Subject: Robotic mower for our web shop

Hello,

We sell garden machines online, and customers with big lawns keep asking for a robotic mower that needs no boundary wire. We want one for lawns of up to an acre, about 4,000 m². It should cut the whole lawn every two days, in ten hours a day including its charging, on slopes of up to 35%. It must know where it is without a wire, and go round a pet or a toy. Owners set the cutting height from their phone, from 25 mm or lower to 90 mm or higher.

It must run for one hour per charge at an average of 130 W, from a 21.6 V lithium-ion pack. That suits the dock we already sell, which charges at 7 A. The dock's two contacts stand 120 mm above the ground, 62 mm apart over their outer faces, and reach 60 mm into the mower's nose.

It lives outdoors and gets hosed down, so IP56. Safety is to IEC 60335-2-107. The blades must be at rest within two seconds when somebody lifts it or hits stop, and it must notice when it runs into something.

It travels by parcel, ready to run: at most 21 kg and 850 x 600 x 350 mm. It must survive the carrier's drops, with its battery cut off until the owner wakes it. Returns eat our margin, so owners must be able to change the blades and the battery at home with ordinary hand tools.

We expect to sell 20,000 a year and can pay 600 US dollars ex works. Our maker is a plastics moulder with a hand assembly line. His moulds take two side slides at most, and he has no paint line for plastics. Our colours are grey, silver and lime green.

Regards

**Design reasoning**

**What an acre and a slope ask**

Two days give twenty hours, half of them on the dock. If overlaps and turns waste 40% of the mowing, the blades must sweep 4,000 / (10 x 0.6) = 670 m² an hour. At 0.7 m/s that is a swath of 0.26 m. I take 305 mm.

At the 21 kg limit on 35%, gravity pulls with 206 x 0.33 = 68 N, and rolling on grass adds about 16 N. Shared by two wheels 240 mm across, that is 5.0 Nm each. A 50 W brushless motor with a 52:1 planetary gearbox gives 5.5 Nm, 11 at its peak, at 57 rpm or 0.72 m/s.

Four driven wheels would grip better, but they add two gear motors and two drivers, and the cost aim speaks against them. I drive the two front wheels by their difference in speed and let two casters carry the tail. The mower then turns about its own axle.

Each wheel runs on a 12 mm stainless shaft in two 6001 bearings inside a die-cast housing, so the gearbox carries torque only. For a hard bump I take 500 N down and 100 N sideways at the tread. At the circlip groove, 11.5 mm across, that bends the shaft with 500 x 14.5 + 100 x 120 = 19 Nm, or 130 MPa; 303 stainless steel yields from 190. The groove's notch can treble this locally, so fatigue has to be worked out.

The pack has six groups of three 2.5 Ah cells: 21.6 x 7.5 = 162 Wh. Two cells to a group would give 108 Wh, 50 minutes at 130 W. It lies low between the drive motors, in a well that opens downward.

**Cutting, and setting the height**

One 305 mm disc needs 305 mm of length. Two 160 mm tip circles, 145 mm apart across and 75 along, need 235. They pass each other with 3 mm to spare, and their swaths overlap by 15. Each disc carries three hinged blades, 0.6 mm thick, which fold back from a stone; a rigid bar would pass the blow to the motor. The cutter motors give 0.19 Nm at 3,000 rpm, so the tips run at 25 m/s. What thick wet grass takes has to be measured.

Vertical guides would stand in wet clippings. I hang the deck on four parallel links 120 mm long instead. Fifty degrees of swing raise it by 83 mm, from 19 to 102, and carry it 58 mm back. The front links sit on a cross shaft, which enters the hull through bushes and O-rings; a turning shaft is easier to seal than a sliding one. Inside, a gear motor turns a Tr8 x 2 screw, whose nut pushes two levers on the shaft. For a 3 kg deck, clippings included, the shaft needs 3.5 Nm at the top. That is about 60 N at the nut, which can give 270. The screw's lead angle is about 5 degrees, so it holds without a brake while thread friction stays above 0.09. Grease and shaking may take it lower: if the deck creeps in tests, the motor needs a brake.

Only the deck's weight keeps the levers on the nut's pins. The deck can therefore ride up over a bump, until it meets its stops under the tub; at the highest cut it is almost there already.

**One dry hull, one body that feels**

Separate sealed boxes would multiply seals and plugs. I put boards, lift and drive motors in one moulded tub, whose lid presses on a 4 mm cord under 18 screws. The four motor drivers lose about 8 W into a die-cast spreader, whose fins pass through a gasketed window in the floor. The computer's 8 W and the drive motors' heat stay inside, so the hull's temperature has to be worked out.

The outer body stands on four rubber posts and can shift by 4 mm every way. A hinged front bumper would feel the front only. Here two magnets over three-axis Hall sensors report both bumps and lifting. At an estimated 24 N/mm, a shift of 1.5 mm takes 36 N, against 2 x 5.5 / 0.12 = 92 N of thrust. The body's bumper pads run out past the nose to the tyres' full width, so that a post ahead of a wheel shifts it too.

The stop button opens a sealed switch that trips a latch on the main board. The latch brakes the motors and cuts their supply without the processor. Both casters dropping 5 mm trips it too.

A satellite antenna with RTK correction sits on the lid under a plastic panel. A colour and depth camera looks ahead, and its computer sits close by in the hull. In the nose, two bronze springs flare by 25 degrees to receive the dock's contacts.

**Moulds, materials and colours**

At 20,000 a year nearly all large pieces are moulded. The tub, lid, deck, links and wheel rims are PA6-GF30 for stiffness. The outside is ASA, coloured through, because it stands in the sun and can't be painted; that is why the silver trim is made of separate pieces. Bumpers and tyres are TPU, the drive wheels' tyres moulded onto their rims. The battery's case and cell holders are flame-retardant PC-ABS.

The slide limit shapes several pieces. The tub uses both its slides for the drive pads and link pivots. The rear body needs one for its grooves, and holes in both flanks would need two more, so those are drilled in a jig.

Small brackets and straps are stamped, shafts come from bar, and the drive housings are die-cast and then bored. Motors, bearings, antenna, camera module, computer and sealed plugs are bought.

**Leads, assembly and service**

The drive leads stay inside the tub. Each cutter lead leaves through a grommet in the roof of a well and forms a loop, which rolls up as the deck rises. Four sealed plugs on the lid free the body, and the leads are long enough to hold it 260 mm up while they are still connected.

The line starts with the tub. Drive units go in from the sides, then casters, cross shaft, boards and lift. The lid follows, then the battery and hatch from below, the deck, the body and finally the wheels.

An owner lays the mower on its back. The deck then falls against its stops and moves clear of the battery hatch. Each blade has one screw, for a 3 mm key. The hatch has six, and the pack unplugs as it is drawn out by a tab.

**Check against the brief**

- An acre in two days: 0.72 x 0.305 x 3,600 = 790 m²/h, at 60% over ten hours 4,700 m². The acre takes 8.4 hours, which leaves 100 minutes on the dock per 75 of mowing; 7.5 Ah at 7 A take 64, plus the taper. Met on paper; the 60% is to be tested.
- One hour at 130 W: 75 minutes from a full new pack, and still 60 from 80% of it. Met on paper.
- Dock: height, spacing and reach met, with springs 120 mm up and 61 apart for contacts 62 wide, which reach over 10 mm past the springs' knees. Two 4 A poles each way carry the 7 A. The springs' flares take only about 3 mm of sideways error, so docking is to be tested; if it misses, they must widen.
- Slope of 35%: torque met, as 18.5 kg need (60 + 14) x 0.06 = 4.4 Nm of the rated 5.5. Climbing takes weight off the front wheels, which then need a grip of about 0.8 by my estimate. Wet grass may not give it, so this need stays open. To be tested. With driven wheels in place of the casters, 84 / (206 x 0.94) = 0.43 would be enough, if wet grass gives that. They would scrub the lawn in turns, and two more gear motors of 1.1 kg bring 18.5 kg to 20.7 before housings and carton, so all four must be smaller: will the buyer pay for that, or accept gentler slopes in the wet?
- Cutting height: 19 to 102 mm, met; the phone reaches the lift through the computer's radios.
- Size and mass: about 750 x 521 x 310 mm and 18.5 kg, without carton. The parcel isn't shown yet: carton and cushions have 20 mm above and below and 2.5 kg, and must be drawn.
- IP56: the cutter motors are specified to IP66, since IP65 stands for weaker jets only. Motors to that rating have still to be found, and may cost more. The rest is to be tested, with jets on the outside plugs and switches as well, since the 7 in their IP67 stands for immersion only.
- Finding its way and avoiding pets: to be tested, above all under trees.
- Blades at rest in two seconds: 0.0002 kgm² x 314 / 0.19 = 0.3 s without the rotor. To be tested, as is the rest of the safety standard. Keeping feet out in front is missed: the deck's comb rises with it, so a foot is least guarded at the highest cut. A guard hung from the tub, which doesn't rise, must keep feet out in front, and stand ahead of the battery hatch; its height and gaps have to be worked out, and it will drag in tall grass. At the sides and tail the body's hem, about 40 mm up, must be checked for feet too.
- Noticing a collision: met on paper for the body, and for a post ahead of the wheels. They stand about 30 mm further out than the nose, so the bumper pads reach out as far as the tyres, and about 20 mm ahead of them. A post there is felt at 36 N or less, and that wheel alone pushes with 5.5 / 0.12 = 46. Whether the pads' barbs hold in a hard bump is to be tested. Things lower than 10 cm are still missed at the wheels: they can meet only a tyre, and must show in the motor's current. In reverse, as when it leaves the dock, only the current can tell of a post behind a wheel, which is to be tested.
- Carrier's drops: to be tested. The rubber posts also hang the chassis from the handle in tension. If the rubber tears, nothing else holds it: missed. Slack steel straps between tub and shell, held by the posts' own screws so that the body can still be lifted off, must do so. Their shape has to be worked out, since they mustn't stiffen the posts. A band 0.5 mm thick and 8 wide, clamped at both ends of a 20 mm post, would add 12 x 200,000 x 0.083 / 20³ = 25 N/mm, as much as all four posts give.
- Battery cut off in transit: met, by a latching switch under the tail. At 162 Wh the pack ships as dangerous goods, so it must pass UN 38.3 and the carrier must agree.
- Blades and battery changed at home: met, with a 3 mm key and a cross-head screwdriver.
- Two slides, no paint on plastics: met. Colours: met, but for the red stop button, the white lamp lens, and black on the camera, in the charging mouth and on the underside.
- 600 dollars: not costed, which must be done before release. Two driven wheels, bought gear motors and moulded structure serve it.

**Still to be done**

The model that follows has no foot guard and no straps yet.

1. Draw and test the foot guard and the straps. Release waits for both.
2. Find the cutter motors to IP66. Release waits for these too.
3. Get the buyer's answer on slopes before the drive is released.
4. Cost the mower, and draw its carton and cushions. Release waits for both.

design.py (build123d, millimetres) builds the pieces and their assembly, and ends with product, the parts list, where each made piece names the folder of its shop programs. Its other words: bodies: what moves as one, the first standing still; joins: how the copies of a body hold; joints: a tree, each at 0 in the pose drawn; stops: copies that meet at the end of a range; loops: pins that close a linkage; couples: gears, screws, belts and cables; followers: pushed along until they touch; rolls: how it runs on the floor; springs: their two ends; cables: drawn only; order: each copy with the way it comes from, and how far; show: about six seconds of the product at work; along: threaded on before the wire is fixed; yearly: how many are made in a year; spec: the ratings, loads, sizes and flows of such a product; drives: what moves each axis; unit: two parts of one bought reducer or screw. Part 1 of 4:

FILE: design.py
import functools
import math

from build123d import *

# x to the mower's left, y to the rear, z up; the origin is on the ground under the drive axle.

SIDES = (1, -1)
X, Y, Z = Vector(1, 0, 0), Vector(0, 1, 0), Vector(0, 0, 1)
DRAFT = 0.7  # bosses, ribs and cored holes
BOND = 0.1  # adhesive tape under trim
SHUT_OFF = 3.5  # the lean of a blade that passes through a wall and shuts on the mould's other half
ROOT = 1  # the radius at the foot of ribs and bosses; walls meet with half their thickness
PILOT = {4.2: 3.3, 3.5: 2.8, 2.9: 2.3}  # holes for thread-forming screws
CLEAR = {6: 6.6, 4.2: 4.6, 4: 4.5, 3.5: 3.9, 3: 3.4, 2.9: 3.3}

# Drive wheels, along their axle from WHEEL_X
AXLE_Z, WHEEL_X, TYRE_FROM, TYRE_TO, TYRE_SPLIT = 120, 203, -8, 57, 20
TREAD_R, RIM_R, LUGS, LUG_L = 112, 107, 16, (30, 39)  # inner and outer lugs
RIM_FROM, RIM_TO, WEB_Z, WEB = -5, 51, 31, 3.2
HUB_AF, HUB_L = 22, 10
COVER_R, COVER_TOP, DISH_R, DISH, COVER_WALL = 105.8, 57.5, 51, 5.3, 3.2
LOBES, HOOK_R, HOOK_W, BARB = 5, 95, 10, 0.7
GATE_FLAT = 0.5  # on the edges of cover and star, keeps their gates' scars off the next piece
RIM_SPRUE, RIM_SPRUE_D = (73, 53), 4  # its stub stands on the web, clear of the cover
STAR_OUT = [(65, -27.5, 8), (101, -22.5, 15), (101, 22.5, 15), (65, 27.5, 8)]
STAR_IN = [(48, -17, 0.6), (92.5, -14.5, 9), (92.5, 14.5, 9), (48, 17, 0.6)]

# Drive units, along the axle from the tub's pad
PAD_X, FLANGE_R, FLANGE_T, FLANGE_PCD = 152, 40, 4.5, 68
GEARBOX_D, GEARBOX_FACE, GEARBOX_PCD, GEAR_MOTOR_L = 52, 16, 42, 100
CUP_FLOOR, NOSE_END, BEARING_AT, SEAL_AT = 20, 70, (34, 53), 63
SHAFT_D, SHAFT_HEAD, SHAFT_FLATS, SHAFT_END = 12, (16, 21), (9, 72, 81.8), 98  # head: across, from; flats: across, from, to
TANG, TANG_DEPTH = 5, 9
MOTOR_PLUG, MOTOR_PLUG_AT = (13, 8.6, 16), (17, -76)  # sunk in the motor's end cap: from the axis, from the gearbox's face

# Tub and lid
TUB = [(95, -76, 15), (142, -46, 12), (142, 425, 12), (108, 460, 15)]  # outside, at the rim
TUB_WALL, TUB_CORNER, TUB_DRAFT, RIM_Z, FLANGE_W = 4, 6, 1.5, 190, 16.5
KEEL_Z, STEP_Y, FLOOR_Z, WELL_Z, WELL_W, WELL_Y = 72, 40, 135, 210, 78, (101, 288)
LID_TOP, LID_WALL, LID_FLANGE = [(60, 10, 20), (96, 40, 20), (96, 362, 20), (72, 385, 20)], 3, 3.5
LID_Z, CORD = 243, 4
LID_SCREWS = [(50, -86.5), (124, -70), (152.5, 43.5), (152.5, 145), (152.5, 225), (152.5, 290), (152.5, 385), (132.5, 450), (50, 470.5)]
BUFFERS, BUFFER_H, BUFFER_SEAT = [(152.5, 88), (152.5, 322)], 20, RIM_Z - 9.8
BUFFER_D, BUFFER_TAPPED, FLOAT, NOSE_STOP_X = 20, 6, 4, LID_SCREWS[0][0]  # FLOAT: how far the body shifts, every way, before it meets its stops
MAIN_SWITCH_AT, MAIN_SWITCH_D = (0, 439), 20
LID_PORTS, VENT_AT = {"camera": (-60, 95, 1), "charge": (60, 95, 1), "stop": (-76, 357, -1), "display": (76, 357, -1)}, (0, 175)  # x, y, and which way the plug points
ANTENNA_AT, ANTENNA_Z, BUMP_AT, BUMP_Z, GROMMET_HOLE = (0, 245), LID_Z + 1.2, [(0, 110), (0, 368)], LID_Z + 1.8, 16
HALL, HALL_PITCH, HALL_LEAD = (46, 16), 38, -5
MAIN_BOARD, MAIN_AT, MAIN_HOLES = (200, 110), (0, 362, 156), [(x, y) for x in (-95, 0, 95) for y in (-50, 50)]
SPREADER, SPREADER_T, SPACER, GAP_PAD, PAD_GAP, DRIVER_Y = (206, 116), 3, 5, (18, 18, 1.2), 1, -22
SPREADER_FINS, SPREADER_FIN, SPREADER_PITCH = 16, (3.6, 44, 28), 10  # a fin: thick, long, high
FIN_WINDOW, FIN_Y, FIN_GASKET = (168, 50), 6, (4, 3, 2)  # in the tub's floor, behind the board's middle; gasket: wide, thick, squeezed
COMPUTER, COMPUTER_AT, COMPUTER_HOLES = (90, 62), (-14, -17, 157.4), (80, 52)
BOARD_T = 1.6
PLUGS = {"left drive": (72, -46), "left cutter": (24, -46), "right cutter": (-24, -46), "right drive": (-72, -46), "battery": (88, 8), "charge": (88, 30), "computer": (-88, 14),
         "left caster": (72, 48), "display": (48, 48), "front bump": (27, 48), "stop": (12, 48), "rear bump": (-15, 48), "antenna": (-32, 48), "lift": (-49, 48), "home": (-65, 48), "right caster": (-78, 48)}
MOTORS = ("left drive", "left cutter", "right cutter", "right drive")

# Battery, 6 in series by 3
BATTERY_Y, CELL_PITCH, CELL_L, HOLDER, PACK_Z = -17, 19.8, 65, (121.5, 62, 12), 105.9
PACK_BOARD, PACK_CASE, PACK_WALL, PULL_TAB = (112, CELL_L, 5), (122, 66.6), 1.6, (18, 62, 0.3)  # the case's inside, under its roof
BAY, BAY_Z, PAD = (126.2, 70.8), 146.9, (76, 40, 5)
HATCH, HATCH_Z, HATCH_T, STRAP_T = (168, 104), 66.5, 3.5, 0.3
HATCH_HOLES, GASKET = [(x, y) for x in (-75, 75) for y in (-30, 30)] + [(0, -46), (0, 46)], (129.6, 76.4, 4, 3)  # gasket: inside, width, thickness
PACK_PLUG, PACK_PLUG_AT, PACK_SOCKET_Z, PACK_SOCKET_PITCH = (8.2, 15.6), (49, BATTERY_Y), 157, 25  # XT60

CUT_LOW, CUT_HIGH, TIP_R = 19, 102, 80
SPINDLES = [(72.5, 115), (-72.5, 190)]
DECK = [(125, 14, 25), (161, 55, 25), (161, 279, 10)]
DECK_Z, DECK_WALL, DECK_HEM, COMB_TIP, COMB_PITCH = 39, 3, 16, 5, 39
ROD_X, ROD_Y, ROD_Z, ROD_D = 146, (60, 263), 9, 5
CUTTER_D, CUTTER_L, CUTTER_PCD, CUTTER_RIB = 56, 56, 48, 4
CUTTER_PORT, CUTTER_PLUG_L, CUTTER_LEAD_Y = (32, 31), 30, (215, 116)  # the motor's socket: from its axis, above its face; where the leads leave the tub
HUB_Z, HUB_PCD, DISC_R, BLADE_R, BLADE = 27, 27, 64, 53.5, (35, 18, 0.6)

# Lift
LINK_L, LINK_X, LINK_T, LINK_EYE, LINK_DOWN, LINK_SWING = 120, 160, 9, 16.4, 60, 50
LINK_STOP, SHOULDER_L = 50.5, 10.25  # where the floating deck meets the tub; the shoulder of the links' bolts
PIVOTS = [(62, 153), (192, 171)]
CROSS_FLOAT, CROSS_LEAD, CROSS_SINK = 1, (2, 0.7), 5.2  # end float at each link, for the tub's tolerance and swelling; lead-in: long, deep; countersinks
CROSS_D, CROSS_PIN, LEVER_X, LEVER_ARM, LEVER_W, CARRIAGE_PIN = 10, 4, 26, 45, 12, 6
SCREW_Z = PIVOTS[0][1] + LEVER_ARM
STROKE = 2 * LEVER_ARM * math.tan(math.radians(LINK_SWING / 2))
NUT_Y = PIVOTS[0][0] + STROKE / 2
CARRIAGE, HOME_AT, LIFT_EAR = (25, 30, 12), (-9, 208), 18
BRACKET_W, BRACKET_Y, BRACKET_T, BRACKET_HOLES = 48, (24, 112), 2.5, [(x, y) for y in (48, 98) for x in (17.5, -17.5)]
BRACKET_Z = SCREW_Z - CARRIAGE[1] / 2 - BRACKET_T - 0.15
DECK_PINS = [(y + LINK_L * math.cos(math.radians(LINK_DOWN)), z - LINK_L * math.sin(math.radians(LINK_DOWN))) for y, z in PIVOTS]

# Casters
SWIVEL, TRAIL, CASTER_R, CASTER_HALF = (125, 402), 30, 45, 24
FORK_GAP, CROWN_Z, SOCKET_Z, CASTER_SCREW_R = 51.4, 93, (111, 160), 28
PIN_D, PIN_HEAD, PIN_GROOVE = 8, (13, 2), (7, 0.95)
CASTER_DROP = 5  # when the mower is lifted
STEM_KNURL, AXLE_KNURL = (8.08, 15), (8.08, 3.4)  # diameter and length, in the fork
STEM_GRIP, AXLE_GRIP = SOCKET_Z[1] + 1 + CASTER_DROP - CROWN_Z, 59.4  # from the head to the clip

# Body
WALL, INLAY, SEAM_Z, GUIDE_TOP, GUIDE_FROM = 3.4, 1.3, 186, 197, 406
MOUTH, MOUTH_Z, SOCKET_Y, SOCKET_DEPTH = (110, 40), 120, -173, 58
NOSE_STRIP = [(67, 153.5, 9), (82, 136.5, 0.5), (158, 136.5, 6), (170, 159.5, 0.5)]
SHOULDER = [(105, -40, 3), (146, -48, 3), (151, 58, 60), (162, 128, 60), (166, 205, 30), (155, 240, 30), (128, 352, 60), (108, 404, 8), (84, 404, 6), (76, 358, 20), (92, 236, 90), (101, 130, 90), (105, 50, 90)]
BONNET_RECESS, BONNET_PANEL = [(58, -12, 3), (68, 120, 90), (58, 178, 30)], [(57.4, -11.4, 2.5), (61, 40, 10)]
MARKER = [(88, 0, 1.5), (97, 0, 1.5), (92, 24, 1.5), (83, 24, 1.5)]
HOOD_SEAM, SEAM_W = [(91, -147, 10), (80, -100, 20), (70, -14, 0)], 1.2
ARCH_WINDOW = [(-88, 150), (46, 150), (46, 281, 14), (-88, 231, 22)]
BUMPER_PAD, PAD_T = [(75, 101.5, 6), (221, 101.5, 6), (221, 129.5, 6), (75, 129.5, 6)], 4.8
# The pad's end from above, which reaches out as far as the tyre, and the room in it, open to the rear
PAD_HORN = [(212, -152), (222, -148.5), (259.6, -143.5, 8), (260, -130.6, 1), (229.8, -130.6), (216.6, -147), (212, -150.5)]
HORN_ROOM = [(222, -145), (256.6, -140.6, 5), (257, -126), (221.5, -126)]
SOCKET_SCREW, SKIRT_SCREWS, PAD_BARBS = (86, 115), [(133, 108), (167, 108)], [(108, 122), (150, 122), (184, 122)]
SLOTS, SLOT_PITCH, SLOT_W, SLOT_TOP = 12, 33.4, 23, 83.5
SKIRT_NOTCH = (212, 80, 20)  # a V in each corner of the hem: x, its tip, its half angle
SPRUE_TOP = 301.5
TOP_PANEL, TOP_PANEL_Y, TOP_PANEL_Z, TOP_SCREWS = (128, 88), 245, 305, [(44, 222), (44, 268)]
STOP, STOP_Y, STOP_Z, STOP_FLOOR, STOP_TRAVEL, STOP_POST, STOP_FOOT = (68, 34), 333, 307.5, 284.6, 3, 21, 274
WELL_T, SWITCH_D, SWITCH_L, PLUNGER_TOP = 2.6, 16, 24, 6  # the stop button's well and its switch
DRAIN_D, DRAIN_AT = 6, (27, STOP_Y - 10)  # two holes let the rain out of that well, onto the lid
HOOD_SEATS, HANDLE_SEATS, SEAT = [(37, -88)], [(171, 300), (164, 352)], 8.5
CAMERA_POST, REAR_POSTS = (25, -105, 178), [(177.5, 335), (62, 499)]
RAIL_SCREWS, RAIL_EAR = [(160, 160), (212, 160)], (145, 418, 254)
FLANK_GROOVES, GROOVE_FROM = (139, 149, 159, 169), 322
GUARD, GUARD_AT, GUARD_H, GUARD_SCREWS = (108, 50), (186, 70.5), 21, (-26, 8)
GUARD_SEAM = 0.3  # the guard seats on its bosses, and its rim stays clear of the skirt
TAIL_STRIP_END = [(420, 76), (470, 76), (436, 104, 6), (436, 115), (420, 115)]  # leaves a land in place of a feather edge
GRIP_L, GRIP_Y, GRIP_W, GRIP_Z, GRIP_SCREW = 104, 502, 42, (272, 280, 307), 30
POD, POD_FLANGE, POD_Y, POD_HOLES, KEY_PITCH, KEY_V = (88, 76, 15), (102, 94), 436, (72, 60), 14, -24
CAMERA_AT, CAMERA_TILT, CAMERA_HOLES = (0, -126, 226.7), 7, [(30.5, 26), (40, -35)]
CAMERA = [(51, -46, 8), (40.5, 38, 6)]
BEZEL, WINDOW, LAMP, LAMP_V, FINS, FIN_PITCH = (90, 41, 16), (60, 32), (54, 10), 30, 12, 7
RAIN_AT, HOOD_PANEL = (13, -112, 254), (56, 24, -135, 1)  # the raised panel on the roof: wide, long, y, high
CONTACT, CONTACT_HOLE = (16, 0.6, 13, 32, 1.2), 6  # wide, thick, foot, leg, bend
CONTACT_FLARE, CONTACT_SLEEVE, SOCKET_WALL = (8, 25), (7, 2.5), 2.4  # lead-in: long, angle; sleeve: across, long
COVER_T, FOOT_W, CAMERA_LEAD, RAIN_LEAD, CONTACT_X = 1.5, 64, 14, 3.9, 24

# Shell, from the bumper to the tail. Columns: middle, spine edge, spine foot, shoulder, trough,
# arch wall, ridge inside, ridge outside, flank crease, rim.
SHELL_ROWS = [
    [(0, -188, 92), (62, -187, 92), (76, -183, 92), (122, -180, 92), (146, -178, 92), (160, -176, 92), (174, -173, 92), (193, -167, 92), (217, -147, 92), (229, -132, 92)],
    [(0, -184, 140), (62, -183, 140), (76, -180, 134), (120, -177, 134), (143, -175, 134), (155, -174, 134), (167, -171, 134), (188, -165, 134), (214, -145, 134), (227, -129, 134)],
    [(0, -171, 163), (64, -170, 163), (80, -168, 163), (118, -165, 163), (140, -163, 163), (151, -162, 163), (161, -160, 163), (174, -157, 162), (210, -137, 160), (226, -126, 157)],
    [(0, -156, 172), (66, -155, 172), (90, -154, 172), (120, -151, 171), (146, -148, 172), (154, -149, 178), (163, -151, 181), (178, -151, 182), (208, -131, 180), (226, -120, 177)],
    [(0, -136, 176), (70, -135, 176), (98, -133, 176), (126, -130, 174), (153, -128, 175), (161, -130, 205), (171, -137, 214), (186, -139, 215), (210, -120, 204), (226, -109, 198)],
    [(0, -76, 240), (74, -72, 236), (100, -70, 226), (134, -76, 202), (156, -82, 188), (169, -98, 245), (182, -106, 256), (197, -110, 259), (214, -96, 239), (226, -87, 227)],
    [(0, 0, 262), (78, 0, 257), (100, 0, 250), (142, -6, 234), (161, -10, 224), (172, -10, 278), (184, -10, 291), (201, -10, 291), (219, -10, 258), (226, -10, 247)],
    [(0, 62, 276), (82, 62, 272), (100, 62, 265), (146, 58, 252), (163, 55, 245), (173, 55, 291), (184, 58, 305), (201, 58, 305), (219, 53, 273), (226, 50, 262)],
    [(0, 130, 288), (84, 130, 285), (97, 130, 276), (146, 130, 263), (163, 130, 255), (171, 130, 265), (181, 128, 274), (196, 124, 271), (213, 104, 226), (220, 97, 217)],
    [(0, 190, 293), (82, 190, 291), (92, 190, 281), (144, 190, 267), (162, 190, 258), (170, 190, 255), (179, 188, 253), (191, 180, 250), (207, 140, 214), (213, 128, 201)],
    [(0, 232, 294), (79, 232, 292), (88, 232, 283), (140, 230, 269), (158, 229, 261), (167, 229, 259), (175, 229, 259), (184, 234, 256), (191, 258, 240), (195, 265, 232)],
    [(0, 250, 294), (78, 250, 292), (87, 250, 283), (138, 248, 269), (156, 244, 259), (164, 242, 254), (171, 243, 250), (177, 248, 244), (184, 268, 222), (189, 278, 183)],
    [(0, 362, 294), (62, 360, 292), (71, 360, 284), (112, 356, 267), (130, 354, 256), (141, 353, 248), (151, 352, 239), (161, 351, 229), (181, 350, 203), (186, 350, 183)],
    [(0, 376, 284), (62, 376, 284), (73, 374, 281), (108, 385, 262), (125, 392, 250), (136, 396, 241), (146, 400, 232), (156, 403, 222), (175, 408, 201), (180, 410, 183)],
    [(0, 506, 203), (62, 506, 203), (80, 504, 203), (104, 501, 203), (118, 498, 203), (130, 494, 203), (141, 488, 203), (150, 480, 203), (161, 466, 199), (168, 464, 183)],
    [(0, 514, 191), (62, 514, 191), (80, 512, 191), (105, 509, 191), (120, 506, 191), (133, 502, 191), (145, 496, 191), (155, 488, 191), (163, 478, 188), (169, 475, 175)],
]
SHELL_ACROSS = (60, 7, 4, 30, 4, 4, 3, 5, 14, 0)
SHELL_ALONG = (0, 5, 6, 9, 12, 26, 40, 24, 34, 22, 5, 6, 5, 5, 5, 0)
TAIL_SLOPE = (SHELL_ROWS[13][0], SHELL_ROWS[14][0])

# Front skirt: its lip behind the bumper, the step, the hem
SKIRT_ROWS = [
    [(0, -180, 116), (76, -176.5, 116), (157, -170, 116), (188, -161, 116), (211, -142, 116), (218.5, -131.5, 116)],
    [(0, -182, 91), (76, -178, 91), (159, -171, 91), (190, -162, 91), (213, -143, 91), (223, -130, 91)],
    [(0, -186, 87), (76, -182.5, 87), (160, -175.5, 87), (193, -166.5, 87), (217, -147, 87), (228, -132, 87)],
    [(0, -175, 62), (76, -172, 62), (157, -165, 62), (189, -157, 62), (211, -139, 64), (221, -126, 70)],
]
SKIRT_ACROSS, SKIRT_ALONG = (30, 30, 18, 12, 9, 0), (0, 2, 2, 0)

# Rear body, from its top flange to the hem. Columns: from the middle of the tail forward to the wheel.
# Its edge behind the wheel leans 3 degrees or more, for the mould's halves to shut on
REAR_ROWS = [
    [(0, 493, 186), (100, 491, 186), (152, 480, 186), (170, 408, 186), (171, 345, 186), (172, 320, 186), (180, 262, 186), (180, 136, 186)],
    [(0, 512, 186), (105, 508, 186), (160, 488, 186), (180, 410, 186), (186, 345, 186), (188, 320, 186), (189, 262, 186), (189, 134, 186)],
    [(0, 515, 131), (106, 511, 131), (163, 491, 131), (184, 411, 131), (189, 345, 131), (190, 320, 131), (190, 262, 131), (190, 131, 131)],
    [(0, 530, 128), (112, 525, 128), (175, 501, 128), (207, 415, 128), (213, 345, 128), (214, 320, 128), (215, 262, 128), (215, 130, 128)],
    [(0, 541, 112), (118, 536, 112), (187, 509, 112), (220, 420, 114), (225, 345, 116), (226, 320, 116), (226.2, 262, 116), (226.2, 129, 116)],
    [(0, 552, 72), (122, 547, 72), (197, 518, 72), (224, 422, 72), (226.5, 345, 72), (227, 320, 72), (227, 262, 72), (227, 126.5, 72)],
    [(0, 554, 39), (123, 549, 39), (199, 520, 39), (226, 423, 40), (227.5, 345, 43), (227.6, 320, 44), (227.5, 262, 44.5), (227.5, 125, 44.5)],
]
REAR_ACROSS, REAR_ALONG = (60, 40, 40, 44, 20, 14, 10, 0), (0, 3.5, 4, 6, 6, 12, 0)
REAR_WALL = 3.2

# Handle, from the cross bar's inner edge over its top to the outer edge. Columns: from the middle to the shell.
HANDLE_ROWS = [
    [(0, 486, 281), (66, 486, 281), (101, 448, 272), (131, 398, 260), (152, 315, 253), (164, 248, 255)],
    [(0, 490, 300), (67, 490, 300), (105, 451, 293), (135, 400, 284), (156, 315, 271), (169, 239, 261)],
    [(0, 513, 301), (74, 513, 301), (126, 466, 294), (157, 408, 285), (177, 320, 271), (185, 240, 257)],
    [(0, 518, 281), (77, 518, 281), (136, 469, 271), (168, 413, 262), (189, 334, 247), (196, 268, 233)],
]
HANDLE_ACROSS, HANDLE_ALONG = (0, 12, 30, 36, 36, 0), (0, 7, 8, 0)
BRACE_T, SPINE_UP, GUSSET_UP, GUSSET_REACH, BRACE_H = 1.2, 4, 10, 25, 55  # ribs at its posts; heights are above the posts' feet

# Side rail: its crease under the shell and the handle, a swell, its lower edge
RAIL_ROWS = [
    [(213, 131, 199.5), (204, 198, 215), (198.3, 268, 230), (189, 334, 244.5), (168, 413, 259.5), (142, 458, 266.5)],
    [(212, 134, 165), (205, 198, 168), (198, 272, 176), (191, 322, 216), (166, 408, 241), (138, 454, 258)],
    [(211, 136, 131), (205, 198, 131), (200, 260, 131), (192, 311, 198), (164, 404, 228), (135, 450, 250)],
]
RAIL_ACROSS, RAIL_ALONG = (0, 30, 14, 22, 36, 0), (0, 15, 0)
RIB_FROM, RIB_PITCH, RIB_SLANT, RIBS = 156, 20, 30, 18
RIB_FIELD = [(140, 137), (256, 137), (307, 203, 40), (402, 234), (446, 255), (446, 285), (140, 285)]

# Camera hood. Columns: middle, roof edge, foot.
HOOD_ROWS = [
    [(0, -154, 268), (45.5, -154, 267.5), (60, -129, 168)],
    [(0, -104, 268), (47, -106, 267), (66, -100, 186)],
    [(0, -14, 251), (63, -38, 241), (74, -42, 226)],
]
HOOD_ACROSS, HOOD_ALONG, HOOD_WALL = (30, 7, 0), (0, 26, 0), 2.4
HOOD_END = [(-70, -52.5), (0, -28, 95), (70, -52.5), (70, 0), (-70, 0)]  # leaves a land in place of a feather edge


# ---------------------------------------------------------------- sketching and placing
def pairs(spots):
    """Each spot, and its twin on the other side."""
    return [(s * x, *rest) for x, *rest in spots for s in SIDES]


def both(half):
    """A symmetric outline from its half."""
    return half + [(-x, *rest) for x, *rest in half[::-1]]


def flip(points, side):
    return points if side > 0 else [(-x, *rest) for x, *rest in points[::-1]]


def oblong(w, h, r, x=0, y=0):
    return [(x + a * w / 2, y + b * h / 2, r) for a, b in ((1, -1), (1, 1), (-1, 1), (-1, -1))]


def corners(size, x=0, y=0):
    return [p[:2] for p in oblong(*size[:2], 0, x, y)]


def around(r, count, first=0, x=0, y=0):
    return [(x + r * math.cos(a), y + r * math.sin(a)) for k in range(count) for a in [math.radians(first + 360 * k / count)]]


def bends(points):
    """Each corner of an outline that runs anticlockwise: its place, radius, the way in and the way out."""
    spots = [Vector(p[0], p[1]) for p in points]
    return [(p, (*points[k], 0)[2], (p - spots[k - 1]).normalized(), (spots[(k + 1) % len(spots)] - p).normalized()) for k, p in enumerate(spots)]


def inset(points, by):
    """The outline moved inward."""
    return [(*tuple(p + Z.cross(a + b) * (by / (1 + a.dot(b))))[:2], r and max(r - math.copysign(1, a.cross(b).Z) * by, 0.3)) for p, r, a, b in bends(points)]


def outline(points):
    """A face from corners (x, y, radius)."""
    ends = []
    for p, r, a, b in bends(points):
        half = math.radians(a.get_angle(b)) / 2
        ends.append((p - a * (r * math.tan(half)), p + (b - a).normalized() * (r / math.cos(half) - r), p + b * (r * math.tan(half))) if r else (p,))
    edges = []
    for here, following in zip(ends, ends[1:] + ends[:1]):
        edges += [Edge.make_three_point_arc(*here)] if len(here) > 1 else []
        edges.append(Edge.make_line(here[-1], following[0]))
    return Face(Wire(edges))


def prism(points, plane, start, end, draft=0.0):
    """An outline drawn out along the plane's normal, narrowing toward the end by the draft."""
    if not draft:
        return Solid.extrude(plane.offset(start) * outline(points), plane.z_dir * (end - start))
    far = inset(points, abs(end - start) * math.tan(math.radians(draft)))
    return Solid.make_loft([plane.offset(h) * outline(p).outer_wire() for h, p in ((start, points), (end, far))], ruled=True)


def peg(at, way, d, length, draft=0.0):
    """A boss or a hole: d across where it starts, and widening by the draft."""
    plane = Plane(at, z_dir=way)
    return Solid.make_cone(d / 2, d / 2 + length * math.tan(math.radians(draft)), length, plane) if draft else Solid.make_cylinder(d / 2, length, plane)


def revolved(points):
    """A profile (r, z, corner radius) turned about z."""
    return Solid.revolve(Plane.XZ * outline(points), 360, Axis.Z)


def place(at, way=Z, x=None):
    return Location(Plane(at, x_dir=x, z_dir=way))


def other_hand(part):
    return part.mirror(Plane.YZ)


def rounded(shape, radius, end=-1, axis=Axis.Z):
    """A shape with the edges round its top face rounded; end 0: round its bottom."""
    return shape.fillet(radius, shape.edges().group_by(axis)[end])


def feet(part, level, axis=Axis.Z):
    """The edges at which ribs, bosses and walls stand on a flat face."""
    wires = [wire for face in part.faces().filter_by(axis).filter_by_position(axis, level - 0.01, level + 0.01) for wire in face.wires()]
    return [edge for wire in sorted(wires, key=lambda w: w.bounding_box().diagonal)[:-1] for edge in wire.edges()]


# ---------------------------------------------------------------- sculpted surfaces
class Skin:
    """A styled surface: facets through rows of corner points, blended at every crease.
    across, along: how far the blend of each column and of each row reaches into its facets."""

    def __init__(self, rows, across, along, under=-Z, whole=True):
        self.rows = [[Vector(p) for p in row] for row in rows]
        self.across, self.along = list(across), list(along)
        if whole:
            self.rows = [[Vector(-p.X, p.Y, p.Z) for p in row[:0:-1]] + row for row in self.rows]
            self.across = self.across[:0:-1] + self.across
        r = self.rows
        self.normals = {(i, j): (r[i + 1][j + 1] - r[i][j]).cross(r[i][j + 1] - r[i + 1][j]).normalized()
                        for i in range(len(r) - 1) for j in range(len(r[0]) - 1)}
        self.way = math.copysign(1, sum(n.dot(under) for n in self.normals.values()))

    @functools.cache
    def inward(self, i, j):
        """The step of a corner point that sinks all its facets by one millimetre."""
        near = [self.normals[k] for k in ((i - 1, j - 1), (i - 1, j), (i, j - 1), (i, j)) if k in self.normals]
        step = Vector()
        for _ in range(8):
            step += sum((n * (1 - n.dot(step)) for n in near), Vector()) / len(near)
        return step * self.way

    @staticmethod
    def blends(lines, reach):
        """Weights on the corner points for each flat and each blend along these lines."""
        spans, last = [], {0: 1}
        for k in range(len(reach) - 1):
            length = sum((line[k + 1] - line[k]).length for line in lines) / len(lines)
            a, b = reach[k] / length, reach[k + 1] / length
            flat = a + b < 0.85
            a, b = (a, b) if flat else (a / (a + b), b / (a + b))
            start, end = {k: 1 - a, k + 1: a}, {k: b, k + 1: 1 - b}
            spans += [[last, {k: 1}, start]] * (reach[k] > 0) + [[start, end]] * flat
            last = end
        return spans

    @functools.cache
    def patches(self, depth):
        net = [[tuple(p + self.inward(i, j) * depth) for j, p in enumerate(row)] for i, row in enumerate(self.rows)]
        us, vs = self.blends(self.rows, self.across), self.blends(list(zip(*self.rows)), self.along)
        point = lambda v, u: tuple(sum(net[i][j][k] * a * b for i, a in v.items() for j, b in u.items()) for k in range(3))
        return {(i, j): [[point(v, u) for u in uu] for v in vv] for i, vv in enumerate(vs) for j, uu in enumerate(us)}

    def passing(self, low, high, depth):
        """The patches that reach into a box."""
        return [k for k, g in self.patches(depth).items()
                if all(min(c) < b and max(c) > a for c, a, b in zip(zip(*(p for line in g for p in line)), low, high))]

    def layer(self, top, bottom, near=None):
        """The solid between two depths under the surface; near: only where it passes that shape."""
        outer, inner = self.patches(top), self.patches(bottom)
        cells = set(outer)
        if near:
            box = near.bounding_box(optimal=False)
            found = self.passing(*(tuple(p + Vector(m, m, m)) for p, m in ((box.min, -7), (box.max, 7))), top)
            (i0, j0), (i1, j1) = map(min, zip(*found)), map(max, zip(*found))
            cells = {(i, j) for i in range(i0, i1 + 1) for j in range(j0, j1 + 1)}
        faces = []
        for i, j in sorted(cells):
            a, b = outer[i, j], inner[i, j]
            rims = {(i - 1, j): [a[0], b[0]], (i + 1, j): [a[-1], b[-1]],
                    (i, j - 1): [[r[0] for r in a], [r[0] for r in b]], (i, j + 1): [[r[-1] for r in a], [r[-1] for r in b]]}
            faces += [Face.make_bezier_surface(g) for g in (a, b, *(g for k, g in rims.items() if k not in cells))]
        return Solid(Shell(faces))

    def within(self, shape, top, bottom):
        """What lies of a shape between two depths."""
        return max(shape.intersect(self.layer(top, bottom, shape)).solids(), key=lambda s: s.volume)

    def up_to(self, shape, depth, toward):
        """A boss, wall or cutter that runs toward the surface, trimmed where it reaches that depth."""
        other = depth + (0.3 if toward.dot(self.facing(shape)) < 0 else -0.3)
        return min(shape.cut(self.layer(depth, other, shape)).solids(), key=lambda s: min(Vector(v).dot(toward) for v in s.vertices()))

    def facing(self, shape):
        """The way that the surface looks near a shape."""
        middle = shape.bounding_box(optimal=False).center()
        i, j = min(self.normals, key=lambda k: (sum((self.rows[k[0] + a][k[1] + b] for a in (0, 1) for b in (0, 1)), Vector()) / 4 - middle).length)
        return self.normals[i, j] * -self.way

    def hit(self, start, way, depth=0):
        """Where a line from start first meets the surface at that depth."""
        low, high = ([c + m * (1e-3 + 999 * abs(w)) for c, w in zip(start, way)] for m in (-1, 1))
        found = [p for k in self.passing(low, high, depth) for p, _ in Face.make_bezier_surface(self.patches(depth)[k]).find_intersection_points(Axis(start, way))]
        return min(found, key=lambda p: (p - Vector(start)).length)


SHELL = Skin(SHELL_ROWS, SHELL_ACROSS, SHELL_ALONG)
SKIRT = Skin(SKIRT_ROWS, SKIRT_ACROSS, SKIRT_ALONG, under=Y)
REAR = Skin(REAR_ROWS, REAR_ACROSS, REAR_ALONG)
HANDLE = Skin(HANDLE_ROWS, HANDLE_ACROSS, HANDLE_ALONG)
RAIL = Skin(RAIL_ROWS, RAIL_ACROSS, RAIL_ALONG, under=-X, whole=False)
HOOD = Skin(HOOD_ROWS, HOOD_ACROSS, HOOD_ALONG)


def post(skin, at, d, wall, way=Z):
    """A boss from its end at a point into a wall."""
    return skin.up_to(peg(at, way, d, (skin.hit(at, way) - Vector(at)).length + 2.5 * d, DRAFT), wall / 2, way)


def bore(skin, at, d, wall, way=Z):
    """The hole in such a boss, cored down to the wall."""
    return skin.up_to(peg(Vector(at) - way * 0.5, way, d, (skin.hit(at, way) - Vector(at)).length + 2 * d, -0.55), wall + 0.2, way)


def seat(x, y, under=SEAT, over=SEAT):
    """The two flat ends of a screw's seat that passes through the shell."""
    middle = round(SHELL.hit((x, y, 320), -Z, WALL / 2).Z, 1)
    return (x, y, middle - under), (x, y, middle + over)


def nose(x, z, depth=0):
    return SHELL.hit((x, -200, z), Y, depth)


FRONT = Plane.XZ  # its normal points forward
HOOD_FIX = [seat(x, y) for x, y in pairs(HOOD_SEATS)]
HANDLE_FIX = [seat(x, y, 11) for x, y in pairs(HANDLE_SEATS)]
TOP_FIX = [seat(x, y, 4.5, 2.5) for x, y in pairs(TOP_SCREWS)]
NOSE_FIX = [nose(x, z) + Y * 1.1 for x, z in pairs([SOCKET_SCREW] + SKIRT_SCREWS)]
BUFFER_TOP = RIM_Z + LID_FLANGE + BUFFER_H
ON_TAIL = place(SHELL.hit((0, POD_Y, 320), -Z), X.cross(Vector(TAIL_SLOPE[1]) - Vector(TAIL_SLOPE[0])), -X)
ON_CAMERA = Location(CAMERA_AT, (90 + CAMERA_TILT, 0, 0))


# ---------------------------------------------------------------- shell and trim
def inlay(points):
    """A panel that lies in a pocket of the shell, a little proud."""
    return SHELL.within(prism(inset(points, 0.4), Plane.XY, 195, 310), -0.5, INLAY - BOND)


def nose_cuts():
    """What the front slide forms: the charging mouth, the strip's pocket, seats and holes under the pads."""
    mouth = prism(oblong(MOUTH[0] + 9, MOUTH[1] + 9, 12, 0, MOUTH_Z), FRONT, 200, 174, 14)
    pocket = SHELL.up_to(prism(both(NOSE_STRIP), FRONT, 200, 140), INLAY, Y)
    seats = [peg(p, -Y, 7.6, p.Y + 200, DRAFT) for p in NOSE_FIX]
    holes = [peg(p + Y * 5, -Y, CLEAR[3.5], 7, DRAFT) for p in NOSE_FIX]
    barbs = [peg(p + Y * 6, -Y, 4.2, p.Y + 206, DRAFT) for p in (nose(x, z) for x, z in pairs(PAD_BARBS))]
    return [mouth, pocket, *seats, *holes, *barbs]


def shell_blank():
    """The shell as cavity and core form it."""
    seats = [(ends, 10.5, CLEAR[4.2]) for ends in HOOD_FIX + HANDLE_FIX] + [(ends, 8, CLEAR[2.9]) for ends in TOP_FIX]
    screwed = [(x, y, SEAM_Z) for x, y in pairs(REAR_POSTS)] + pairs([CAMERA_POST])
    mounts = [(x, y, BUFFER_TOP) for x, y in pairs(BUFFERS)]
    guides = [(s * STOP_POST, STOP_Y, STOP_FOOT) for s in SIDES]
    magnets = [(x, y, BUMP_Z) for x, y in BUMP_AT]
    pockets = [flip(p, s) for p in (SHOULDER, MARKER) for s in SIDES] + [both(BONNET_RECESS)]
    hood = both(HOOD_SEAM)
    seam = hood[3:] + hood[:3] + [(x, min(y, HOOD_SEAM[-1][1]), r) for x, y, r in inset(hood[3:] + hood[:3], SEAM_W)[::-1]]
    hem = [(274, 150), (530, 150), (530, GUIDE_TOP), (GUIDE_FROM + 26, GUIDE_TOP), (GUIDE_FROM, SEAM_Z + 0.3), (274, SEAM_Z + 0.3)]
    windows = [prism(ARCH_WINDOW, Plane.YZ, s * 140, s * 190) & prism(flip([(150, -95), (183, -95), (183, 50), (156, 50)], s), Plane.XY, 180, 300, 0.6) for s in SIDES]
    with BuildPart() as shell:
        add(SHELL.layer(0, WALL), clean=False)
        # the hem over the rear body, the wheel wells' windows, the openings for camera, cable and display
        add([prism(hem, Plane.YZ, -200, 200), *windows, prism(oblong(107, 26, 3, 0, -128), Plane.XY, 165, 230), peg((0, -84, 200), Z, 18, 60),
             prism(oblong(POD[0] + 2, (POD[1] + 7) * Plane(ON_TAIL).z_dir.Z, 5, 0, POD_Y - 1), Plane.XY, 200, 300)], mode=Mode.SUBTRACT)
        # bosses and the stop button's well
        add([*(post(SHELL, p, 8.6, WALL) for p in screwed), *(post(SHELL, p, 13, WALL) for p in mounts), *(post(SHELL, p, 12, WALL) for p in magnets),
             *(post(SHELL, end, d + 0.6 * way.Z, WALL - 0.4 * way.Z, way) for ends, d, _ in seats for end, way in zip(ends, (Z, -Z))),
             SHELL.up_to(prism(oblong(STOP[0] + 7, STOP[1] + 7, 10, 0, STOP_Y), Plane.XY, STOP_FLOOR - WELL_T, 305, -2), WALL / 2, Z),
             *(peg(p, Z, 13, 9, DRAFT) for p in guides)])
        add(peg((0, TOP_PANEL_Y, 292), Z, 4.9, SPRUE_TOP - 292, -0.6))  # the sprue's stub, under the top panel
        # their holes, the pockets for the trim, the seam round the camera
        add([*(bore(SHELL, p, PILOT[4.2] + 0.1, WALL) for p in screwed), *(bore(SHELL, p, 8.1, WALL) for p in magnets),
             *(hole for x, y, z in mounts for hole in (peg((x, y, z - 1), Z, 7, 9.5), bore(SHELL, (x, y, z + 8), 6.6, WALL))),
             *(peg(Vector(ends[0]) - Z, Z, d, 24, DRAFT) for ends, _, d in seats),
             prism(oblong(STOP[0] + 2, STOP[1] + 2, 7.5, 0, STOP_Y), Plane.XY, STOP_FLOOR, 305, -2),
             *(peg(Vector(p) - Z, Z, 8.3, 14, 0.55) for p in guides), peg((0, STOP_Y, STOP_FOOT), Z, SWITCH_D, 14, DRAFT),
             *(peg((x, y, STOP_FLOOR - WELL_T - 1), Z, DRAIN_D, WELL_T + 2, DRAFT) for x, y in pairs([DRAIN_AT])),
             *(SHELL.within(prism(p, Plane.XY, 195, 310), -1, INLAY) for p in pockets),
             SHELL.within(prism(seam, Plane.XY, 165, 270), -1, 0.6)], mode=Mode.SUBTRACT)
    return shell.part


def make_shell():
    with BuildPart() as shell:
        add(shell_blank(), clean=False)
        add(nose_cuts(), mode=Mode.SUBTRACT)
    return shell.part


@functools.cache
def make_left_shoulder_panel():
    with BuildPart() as panel:
        add(inlay(SHOULDER))
    return panel.part


def make_right_shoulder_panel():
    return other_hand(make_left_shoulder_panel())


@functools.cache
def make_left_marker():
    with BuildPart() as lens:
        add(inlay(MARKER))
    return lens.part


def make_right_marker():
    return other_hand(make_left_marker())


def make_bonnet_panel():
    with BuildPart() as panel:
        add(inlay(both(BONNET_PANEL)))
    return panel.part


def make_nose_strip():
    with BuildPart() as strip:
        add(SHELL.within(prism(inset(both(NOSE_STRIP), 0.25), FRONT, 188, 140, 0.8), -0.5, INLAY - BOND))
    return strip.part


@functools.cache
def make_left_arch_pad():
    with BuildPart() as pad:
        add(SHELL.within(prism([(204, -13, 8), (204, 55, 40), (200, 87, 10), (172, 87, 8), (172, -13, 8)], Plane.XY, 272, 315, 7), -5.5, -BOND))
    return pad.part


def make_right_arch_pad():
    return other_hand(make_left_arch_pad())


@functools.cache
def make_left_bumper_pad():
    middle = (BUMPER_PAD[0][1] + BUMPER_PAD[2][1]) / 2
    horn = lambda points, high: prism(points, Plane.XY, 95, 135) & prism(oblong(60, high, 0, 236, middle), FRONT, 125, 160, 1)
    with BuildPart() as pad:
        add(SHELL.within(prism(BUMPER_PAD, FRONT, 135, 195, 1), -PAD_T, 0))
        add(horn(PAD_HORN, 25))
        add(horn(HORN_ROOM, 19), mode=Mode.SUBTRACT)
        add([SHELL.within(prism(oblong(126, 2.4, 1, 146, middle + 6 * k), FRONT, 140, 195), -PAD_T - 0.5, 1.1 - PAD_T) for k in (-1, 0, 1)], mode=Mode.SUBTRACT)
        # room for the screw heads, and barbs that pass through the shell
        add([peg(p + Y * 2, -Y, 7.6, 5.2) for p in NOSE_FIX[::2]], mode=Mode.SUBTRACT)
        for x, z in PAD_BARBS:
            front, back = nose(x, z), nose(x - 2.7, z, WALL)
            grip = max(back.Y, nose(x + 2.7, z, WALL).Y) + 0.15 - front.Y
            add(place(front, Y) * revolved([(0, -2), (2, -2), (2, grip), (2.7, grip), (2.7, grip + 0.6), (1.3, grip + 3.5), (0, grip + 3.5)]))
    return pad.part


def make_right_bumper_pad():
    return other_hand(make_left_bumper_pad())


def make_top_panel():
    shape = oblong(*TOP_PANEL, 26, 0, TOP_PANEL_Y)
    with BuildPart() as panel:
        add(prism(shape, Plane.XY, 288, TOP_PANEL_Z, 24))
        fillet(panel.edges().group_by(Axis.Z)[-1], 4)
        add(rounded(prism(inset(shape, 2.7), Plane.XY, 288, TOP_PANEL_Z - 2.4, 24), 1.6), mode=Mode.SUBTRACT)
        add(SHELL.up_to(panel.part, -BOND, -Z), mode=Mode.REPLACE)
        add([peg(top, Z, 6.2, TOP_PANEL_Z - 1 - top[2], DRAFT) for _, top in TOP_FIX])
        fillet(feet(panel, TOP_PANEL_Z - 2.4), 0.6)
        add([peg(top, Z, PILOT[2.9], TOP_PANEL_Z - 2.2 - top[2], -0.55) for _, top in TOP_FIX], mode=Mode.SUBTRACT)
    return panel.part


def make_stop_button():
    """Its origin is on the floor of its well. Pressed at one end, it rocks in its loose guides and still moves the switch by 1.3."""
    top, foot = STOP_Z - STOP_FLOOR, STOP_FOOT - STOP_FLOOR
    with BuildPart() as button:
        with BuildSketch(Plane.XY.offset(STOP_TRAVEL)):
            RectangleRounded(*STOP, 7)
        extrude(amount=top - STOP_TRAVEL, taper=2)
        fillet(button.edges().group_by(Axis.Z)[-1], 3.5)
        add(rounded(prism(oblong(STOP[0] - 4.4, STOP[1] - 4.4, 4.8), Plane.XY, STOP_TRAVEL, top - 2.4, 2), 1.2), mode=Mode.SUBTRACT)
        # two guide posts, and the stem that presses the switch
        add([*(peg((s * STOP_POST, 0, foot), Z, 7.4, top - foot - 1, 0.55) for s in SIDES), peg((0, 0, PLUNGER_TOP), Z, 9, top - PLUNGER_TOP - 1, DRAFT)])
        fillet(feet(button, top - 2.4), 0.6)
        add([*(peg((s * STOP_POST, 0, foot), Z, PILOT[3.5] + 0.1, top - foot - 2.4, -0.55) for s in SIDES), peg((0, 0, PLUNGER_TOP), Z, 6, top - PLUNGER_TOP - 2.4, -0.55)], mode=Mode.SUBTRACT)
    return button.part


def make_stop_spring():
    with BuildPart() as spring:
        with BuildSketch():
            Circle(5.5)
            Circle(4.8, mode=Mode.SUBTRACT)
        extrude(amount=STOP_Z - 2.4 - STOP_FLOOR)
    return spring.part


def make_stop_switch():
    """Sealed push switch for a 16 mm hole, with a lead potted into its end."""
    r = SWITCH_D / 2
    return revolved([(0, -SWITCH_L), (r - 0.5, -SWITCH_L), (r - 0.5, -12), (r, -12), (r, 0), (r + 1, 0), (r + 1, 2, 0.6), (6.03, 2), (6.03, -7.2), (0, -7.2)])


def make_stop_plunger():
    return revolved([(0, -4), (6, -4), (6, PLUNGER_TOP, 0.5), (0, PLUNGER_TOP)])


def behind_nose(p, y, d):
    """A pad from the plane y forward to the inside of the bumper."""
    return SHELL.up_to(peg((p.X, y, p.Z), -Y, d, y - p.Y + 6, -DRAFT), WALL + 0.03, -Y)


def make_front_skirt():
    wall = 2.6
    slots = [(k - (SLOTS - 1) / 2) * SLOT_PITCH for k in range(SLOTS)]
    arch = lambda x, w, low, top, r: [(x + w / 2, low), (x + w / 2, top, r), (x - w / 2, top, r), (x - w / 2, low)]
    foot = lambda y: prism([(y - 51, 50), (y + 1, 50), (y + 1, 68), (y - 51, 61)], Plane.YZ, -230, 230)
    backs = [SKIRT.hit((abs(x) + 10, -200, 66), Y).Y + 18 for x in slots]
    lips = [(p, SKIRT.hit((p.X, -200, p.Z), Y, wall / 2).Y) for p in NOSE_FIX[2:]]
    with BuildPart() as skirt:
        add(SKIRT.layer(0, wall), clean=False)
        # each tooth is a channel, open to the rear; its foot rises to the rear, for the mould's halves to shut on
        add([SKIRT.up_to(prism(arch(x, SLOT_W + 4, 58, SLOT_TOP + 2, 8), FRONT, -y, -y + 50, -1).cut(foot(y)), wall / 2, -Y) for x, y in zip(slots, backs)])
        add([prism(arch(x, SLOT_W, 50, SLOT_TOP, 6), FRONT, -y - 1, -y + 50, -1) for x, y in zip(slots, backs)], mode=Mode.SUBTRACT)
        x, tip, angle = SKIRT_NOTCH
        spread = 25 * math.tan(math.radians(angle))
        add([prism([(s * x - spread, tip - 25), (s * x + spread, tip - 25), (s * x, tip, 1)], FRONT, 120, 160, -1) for s in SIDES], mode=Mode.SUBTRACT)
        # the lip gives way to the socket, and carries the screw bosses
        add(prism(oblong(200, 40, 4, 0, 112.5), FRONT, 160, 200), mode=Mode.SUBTRACT)
        add([*(peg((p.X, y + 10, p.Z), -Y, 7, 10, DRAFT) for p, y in lips), *(behind_nose(p, y + 0.3, 7.8) for p, y in lips)])
        add([peg(p, Y, PILOT[3.5] + 0.1, 22, -0.55) for p, _ in lips], mode=Mode.SUBTRACT)
    return skirt.part


def make_charging_socket():
    wall, back = SOCKET_WALL, SOCKET_Y + SOCKET_DEPTH
    mouth = oblong(MOUTH[0] + 2, MOUTH[1] + 1, 9, 0, MOUTH_Z)
    ears = [(SOCKET_SCREW[0] + 7, 106, 4), (SOCKET_SCREW[0] + 7, 124, 4), (MOUTH[0] / 2 + 5, 146, 8)]
    with BuildPart() as socket:
        add(prism(both([(MOUTH[0] / 2 + 5, 95, 8)] + ears), FRONT, -SOCKET_Y, -SOCKET_Y - wall))
        add(rounded(prism(inset(mouth, -wall), FRONT, -SOCKET_Y - 1, -back - wall, 2), 1.5 * wall, axis=Axis.Y))
        add(SHELL.up_to(prism(inset(mouth, -wall - 0.4), FRONT, -SOCKET_Y - 1, 195, 1), WALL + 0.3, -Y))
        add([*(behind_nose(p, SOCKET_Y + 1, 7.8) for p in NOSE_FIX[:2]), *(peg((p.X, SOCKET_Y + 8, p.Z), -Y, 7, 7, DRAFT) for p in NOSE_FIX[:2])])
        fillet(feet(socket, SOCKET_Y, Axis.Y) + feet(socket, SOCKET_Y + wall, Axis.Y), ROOT)
        add(rounded(prism(mouth, FRONT, -SOCKET_Y, -back, 2), wall / 2, axis=Axis.Y), mode=Mode.SUBTRACT)
        add(prism(mouth, FRONT, -SOCKET_Y, 196, -1), mode=Mode.SUBTRACT)
        # ribs keep the contacts from turning
        add([prism(oblong(14, 1.6, 0.5, s * CONTACT_X, MOUTH_Z + k * (CONTACT[0] / 2 + 0.9)), FRONT, -back - 0.5, 2 - back, 1) for s in SIDES for k in SIDES])
        add([*(peg(p, Y, PILOT[3.5] + 0.1, 22, -0.55) for p in NOSE_FIX[:2]), *(peg((s * CONTACT_X, back - 1, MOUTH_Z), Y, CONTACT_SLEEVE[0] - 0.08, 5) for s in SIDES)], mode=Mode.SUBTRACT)
    return socket.part


def make_charging_contact():
    """Its foot lies on z = 0."""
    wide, t, foot, leg, radius = CONTACT
    tip, flare = CONTACT_FLARE[0], math.radians(CONTACT_FLARE[1])
    x, knee = foot - CONTACT_HOLE, leg - tip
    end = (x + tip * math.sin(flare), knee + tip * math.cos(flare))
    profile = [(-CONTACT_HOLE, 0), (x, 0, radius + t), (x, knee, radius), end, (end[0] - t * math.cos(flare), end[1] + t * math.sin(flare)),
               (x - t, knee + t * math.tan(flare / 2), radius + t), (x - t, t, radius), (-CONTACT_HOLE, t)]
    with BuildPart() as contact:
        add(prism(profile, Plane.XZ, -wide / 2, wide / 2))
        Hole(CLEAR[4] / 2)
    return contact.part

# ---------------------------------------------------------------- camera
def make_camera_hood():
    with BuildPart() as hood:
        add(SHELL.up_to(HOOD.layer(0, HOOD_WALL), -BOND, -Z), clean=False)
        add(prism(HOOD_END, Plane.XY, 255, 238, 3), mode=Mode.SUBTRACT)
        wide, long, y, high = HOOD_PANEL
        add(HOOD.within(prism(oblong(wide, long, 5, 0, y), Plane.XY, 266, 271, 30), -high, HOOD_WALL / 2))
        electrodes = pairs([RAIN_AT])
        add([post(HOOD, p, 8.6, HOOD_WALL) for p in [top for _, top in HOOD_FIX] + electrodes])
        add([*(bore(HOOD, top, PILOT[4.2] + 0.1, HOOD_WALL) for _, top in HOOD_FIX), *(peg(Vector(p) - Z, Z, 4.4, 18, -0.55) for p in electrodes)], mode=Mode.SUBTRACT)
    return hood.part


def camera_casting():
    """Its origin is on the rear face, behind the window; z looks ahead."""
    wall, body = 2.4, both(CAMERA)
    brow = both([(CAMERA[0][0] - 4.5, -20, 6), (CAMERA[1][0] - 1, CAMERA[1][1] - 1, 5)])
    snout = oblong(BEZEL[0] + 4, BEZEL[1] + 4, BEZEL[2] + 2)
    with BuildPart() as camera:
        add([prism(body, Plane.XY, 0, 18, 1.5), prism(brow, Plane.XY, 17, 34, 1.5), prism(snout, Plane.XY, 0, 38, 1.5)])
        add([prism(oblong(3, 24, 1, (k - (FINS - 1) / 2) * FIN_PITCH, -31), Plane.XY, 17, 24.5, 2) for k in range(FINS)])
        add(prism(oblong(FIN_PITCH * (FINS - 1) + 4, 3, 1, 0, -43), Plane.XY, 17, 24, 2))
        add([prism(inset(body, wall), Plane.XY, 0, 18 - wall, 2.5), prism(inset(brow, wall + 0.4), Plane.XY, 15, 33.5 - wall, 2.5),
             prism(inset(snout, 2 * wall), Plane.XY, 0, 38 - wall - 1, 2.5)], mode=Mode.SUBTRACT)
        # bosses for the bracket and the module
        add([peg((x, y, 0), Z, 7, 17 if y < 0 else 32, 1.5) for x, y in pairs(CAMERA_HOLES)])
        add([peg((s * 35, 0, 20), Z, 6, 16, 2.5) for s in SIDES])
        for size, v, face in ((WINDOW, 0, 38), (LAMP, LAMP_V, 34)):
            add([prism(oblong(size[0] + 0.3, size[1] + 0.3, 3, 0, v), Plane.XY, face - 1.5, face + 1, -2),
                 prism(oblong(size[0] - 4, size[1] - 3, 1.5, 0, v), Plane.XY, face - 4, face, -2)], mode=Mode.SUBTRACT)
    return camera.part


def make_camera_body():
    with BuildPart() as camera:
        add(camera_casting())
        add([peg((x, y, z), Z, 3, 8) for x, y, z in pairs([(*p, 0) for p in CAMERA_HOLES] + [(35, 0, 20)])], mode=Mode.SUBTRACT)  # M3
        add([peg((x, y, z), Z, 2.5, 11) for x, y, z in pairs([(*p, 0) for p in CAMERA_HOLES] + [(35, 0, 20)])], mode=Mode.SUBTRACT)
    return camera.part


def make_camera_bezel():
    with BuildPart() as bezel:
        with BuildSketch():
            RectangleRounded(*BEZEL)
            RectangleRounded(BEZEL[0] - 4.4, BEZEL[1] - 4.4, BEZEL[2] - 2.2, mode=Mode.SUBTRACT)
        extrude(amount=1.6)
    return bezel.part


def make_camera_window():
    with BuildPart() as glass:
        with BuildSketch():
            RectangleRounded(*WINDOW, 3)
        extrude(amount=1.1)
    return glass.part


def make_lamp_lens():
    with BuildPart() as lens:
        with BuildSketch():
            RectangleRounded(*LAMP, 3)
        extrude(amount=2.6)
        fillet(lens.edges().group_by(Axis.Z)[-1], 0.8)
    return lens.part


def make_camera_module():
    """Colour camera, depth camera and its emitter on one board, with the headlamp's LED bar."""
    with BuildPart() as module:
        with BuildSketch(Plane.XY.offset(-1.6)):
            RectangleRounded(78, 22, 3)
            with Locations((0, 17)):
                Rectangle(46, 28)
            with GridLocations(70, 1, 2, 1):
                Circle(CLEAR[3] / 2, mode=Mode.SUBTRACT)
        extrude(amount=1.6)
        with BuildSketch():
            with Locations((15, 0)):
                Rectangle(20, 20)
            with Locations((-4, 0)):
                Circle(6)
            with Locations((-18, 0)):
                Rectangle(7, 11)
        extrude(amount=12)
        with Locations((0, LAMP_V - 2, 4)):
            Box(44, 5, 8)
        add([peg((15, 0, 12), Z, 15, 3.5, -20), peg((-4, 0, 12), Z, 9, 3.5, -20)])
    return module.part


def make_camera_bracket():
    """Closes the camera's back."""
    t, plate, level, toe = COVER_T, Plane(ON_CAMERA), CAMERA_POST[2], CAMERA_POST[1] + 7
    up, back = Vector(plate.y_dir.Y, plate.y_dir.Z), Vector(-plate.z_dir.Y, -plate.z_dir.Z)
    heel = lambda off, z: tuple((p := Vector(*CAMERA_AT[1:]) + back * off) + up * ((z - p.Y) / up.Y))[:2]
    profile = [(*heel(0, level - t), 2 * t), (toe, level - t), (toe, level), (*heel(t, level), t), heel(t, level + 8), heel(0, level + 8)]
    with BuildPart() as bracket:
        add(prism(both(CAMERA), plate, -t, 0))
        add(prism(profile, Plane.YZ, -FOOT_W / 2, FOOT_W / 2))
        add([*(peg(plate.from_local_coords((x, y, 1)), -plate.z_dir, CLEAR[3], 4) for x, y in pairs(CAMERA_HOLES)),
             peg(plate.from_local_coords((0, CAMERA_LEAD, 1)), -plate.z_dir, 12, 4),
             *(peg((x, y, z - 3), Z, CLEAR[4.2], 4) for x, y, z in pairs([CAMERA_POST]))], mode=Mode.SUBTRACT)
    return bracket.part


# ---------------------------------------------------------------- rear body
def flank_grooves():
    return [REAR.within(prism(oblong(420, 200, 0, 0, GROOVE_FROM + 100), Plane.XY, z - 1.4, z + 1.4), -1, 1.1) for z in FLANK_GROOVES]


def rear_blank():
    with BuildPart() as body:
        add(REAR.layer(0, REAR_WALL), clean=False)
        add([peg((x, y, SEAM_Z - 6), Z, CLEAR[4.2], 8) for x, y in pairs(REAR_POSTS)], mode=Mode.SUBTRACT)
    return body.part


def on_skirt(side):
    """The side guard's place on the flat of the skirt: x along the mower, z out."""
    low, high = (REAR.hit((side * 250, GUARD_AT[0], GUARD_AT[1] + h), X * -side) for h in (-20, 20))
    return place((low + high) / 2, Y.cross(high - low) * side, Y)


RAIL_FIX = [REAR.hit((s * 150, y, z), X * s, REAR_WALL) for y, z in RAIL_SCREWS for s in SIDES]
GUARD_FIX = [on_skirt(s) * Location((u, 0, -REAR_WALL - 0.03), (180, 0, 0)) for u in GUARD_SCREWS for s in SIDES]


def side_holes():
    """Where the rails' and guards' screws pass through the rear body: start and way of each."""
    return [(p, X * math.copysign(1, p.X)) for p in RAIL_FIX] + [(spot.position, -Plane(spot).z_dir) for spot in GUARD_FIX]


def make_rear_body():
    with BuildPart() as body:
        add(rear_blank(), clean=False)
        add([*flank_grooves(), *(peg(p - way, way, CLEAR[3.5], 6) for p, way in side_holes())], mode=Mode.SUBTRACT)
    return body.part


def make_light_guide():
    line = both([(104, 509, 110), (158.5, 487, 44), (179, GUIDE_FROM - 4)])
    wedge = [(GUIDE_FROM + 4, SEAM_Z + BOND), (530, SEAM_Z + BOND), (530, GUIDE_TOP - 0.3), (GUIDE_FROM + 26.2, GUIDE_TOP - 0.3)]
    with BuildPart() as guide:
        add(prism(line[::-1], Plane.XY, SEAM_Z, GUIDE_TOP, 8))
        add(prism(inset(line[::-1], 3.2), Plane.XY, SEAM_Z, GUIDE_TOP, 8), mode=Mode.SUBTRACT)
        add(prism(wedge, Plane.YZ, -200, 200), mode=Mode.INTERSECT)
        add(prism(oblong(400, 10, 0, 0, GUIDE_FROM - 2), Plane.XY, SEAM_Z, GUIDE_TOP), mode=Mode.SUBTRACT)
    return guide.part


def make_tail_strip():
    with BuildPart() as strip:
        add(REAR.within(prism(both([(212, 79.7, 4), (217, 110.3, 3)]), FRONT, -560, -425, 0.55), -1.7, -BOND))
        add(prism(TAIL_STRIP_END, Plane.YZ, -230, 230), mode=Mode.SUBTRACT)
    return strip.part


def make_tail_pad():
    with BuildPart() as pad:
        add(REAR.within(prism(oblong(392, 27, 6, 0, 60), FRONT, -480, -570, 1), -6, -BOND))
        add([REAR.within(prism(oblong(360, 2.4, 1, 0, 60 + 6 * k), FRONT, -480, -570), -6.5, -4.9) for k in (-1, 0, 1)], mode=Mode.SUBTRACT)
    return pad.part


def guard_form(grown, base=0.0):
    """The side guard's outside, grown all round."""
    foot, crown = [(u, v - math.copysign(6, v) * (u > 0), r) for u, v, r in oblong(*GUARD, 8)], oblong(76, 28, 8, -11)
    at = lambda h: [tuple(a + (b - a) * h / GUARD_H for a, b in zip(p, q)) for p, q in zip(foot, crown)]
    with BuildPart() as form:
        loft([Plane.XY.offset(h) * outline(inset(at(h), -1.15 * grown)) for h in (base, GUARD_H + grown)], ruled=True)
        fillet(form.edges().group_by(Axis.Z)[-1], 5 + grown)
    return form.part


def guard_band(grown):
    return prism(oblong(78 + grown, 20 + grown, 1.5, -23), Plane.XY, 4 - grown, 30)


def make_side_guard():
    with BuildPart() as guard:
        add(guard_form(0, GUARD_SEAM))
        add([guard_form(-3.2, -1), guard_band(0.6).cut(guard_form(-1.2, -1))], mode=Mode.SUBTRACT)
        add([peg((u, 0, 0), Z, 7, GUARD_H - 2.5, DRAFT) for u in GUARD_SCREWS])
        add([peg((u, 0, 0), Z, PILOT[3.5] + 0.1, GUARD_H - 3.4, -0.55) for u in GUARD_SCREWS], mode=Mode.SUBTRACT)
    return guard.part


def make_guard_bumper():
    with BuildPart() as bumper:
        add(guard_form(1.2))
        add(guard_form(BOND - 1.2, -1), mode=Mode.SUBTRACT)
        add(guard_band(0), mode=Mode.INTERSECT)
    return bumper.part


# ---------------------------------------------------------------- handle
def handle_braces():
    """The posts that carry the mower: a spine joins the two of each side, and a gusset ties each to both flanks."""
    seats = [Vector(top) for _, top in HANDLE_FIX]
    braces = []
    for front, rear in zip(seats[:2], seats[2:]):
        run = Vector(rear.X - front.X, rear.Y - front.Y)
        braces.append(prism(oblong(run.length, BRACE_T, 0, run.length / 2), Plane(front, x_dir=run, z_dir=Z), SPINE_UP, BRACE_H, -0.55))
    vee = [(0, GUSSET_UP), *both([(GUSSET_REACH, GUSSET_UP + GUSSET_REACH), (GUSSET_REACH, BRACE_H)])]
    gusset = prism(vee, FRONT, -2, 2) & prism(oblong(3 * GUSSET_REACH, BRACE_T, 0), Plane.XY, GUSSET_UP - 1, BRACE_H + 1, -0.55)
    return braces + [Pos(p) * gusset for p in seats]
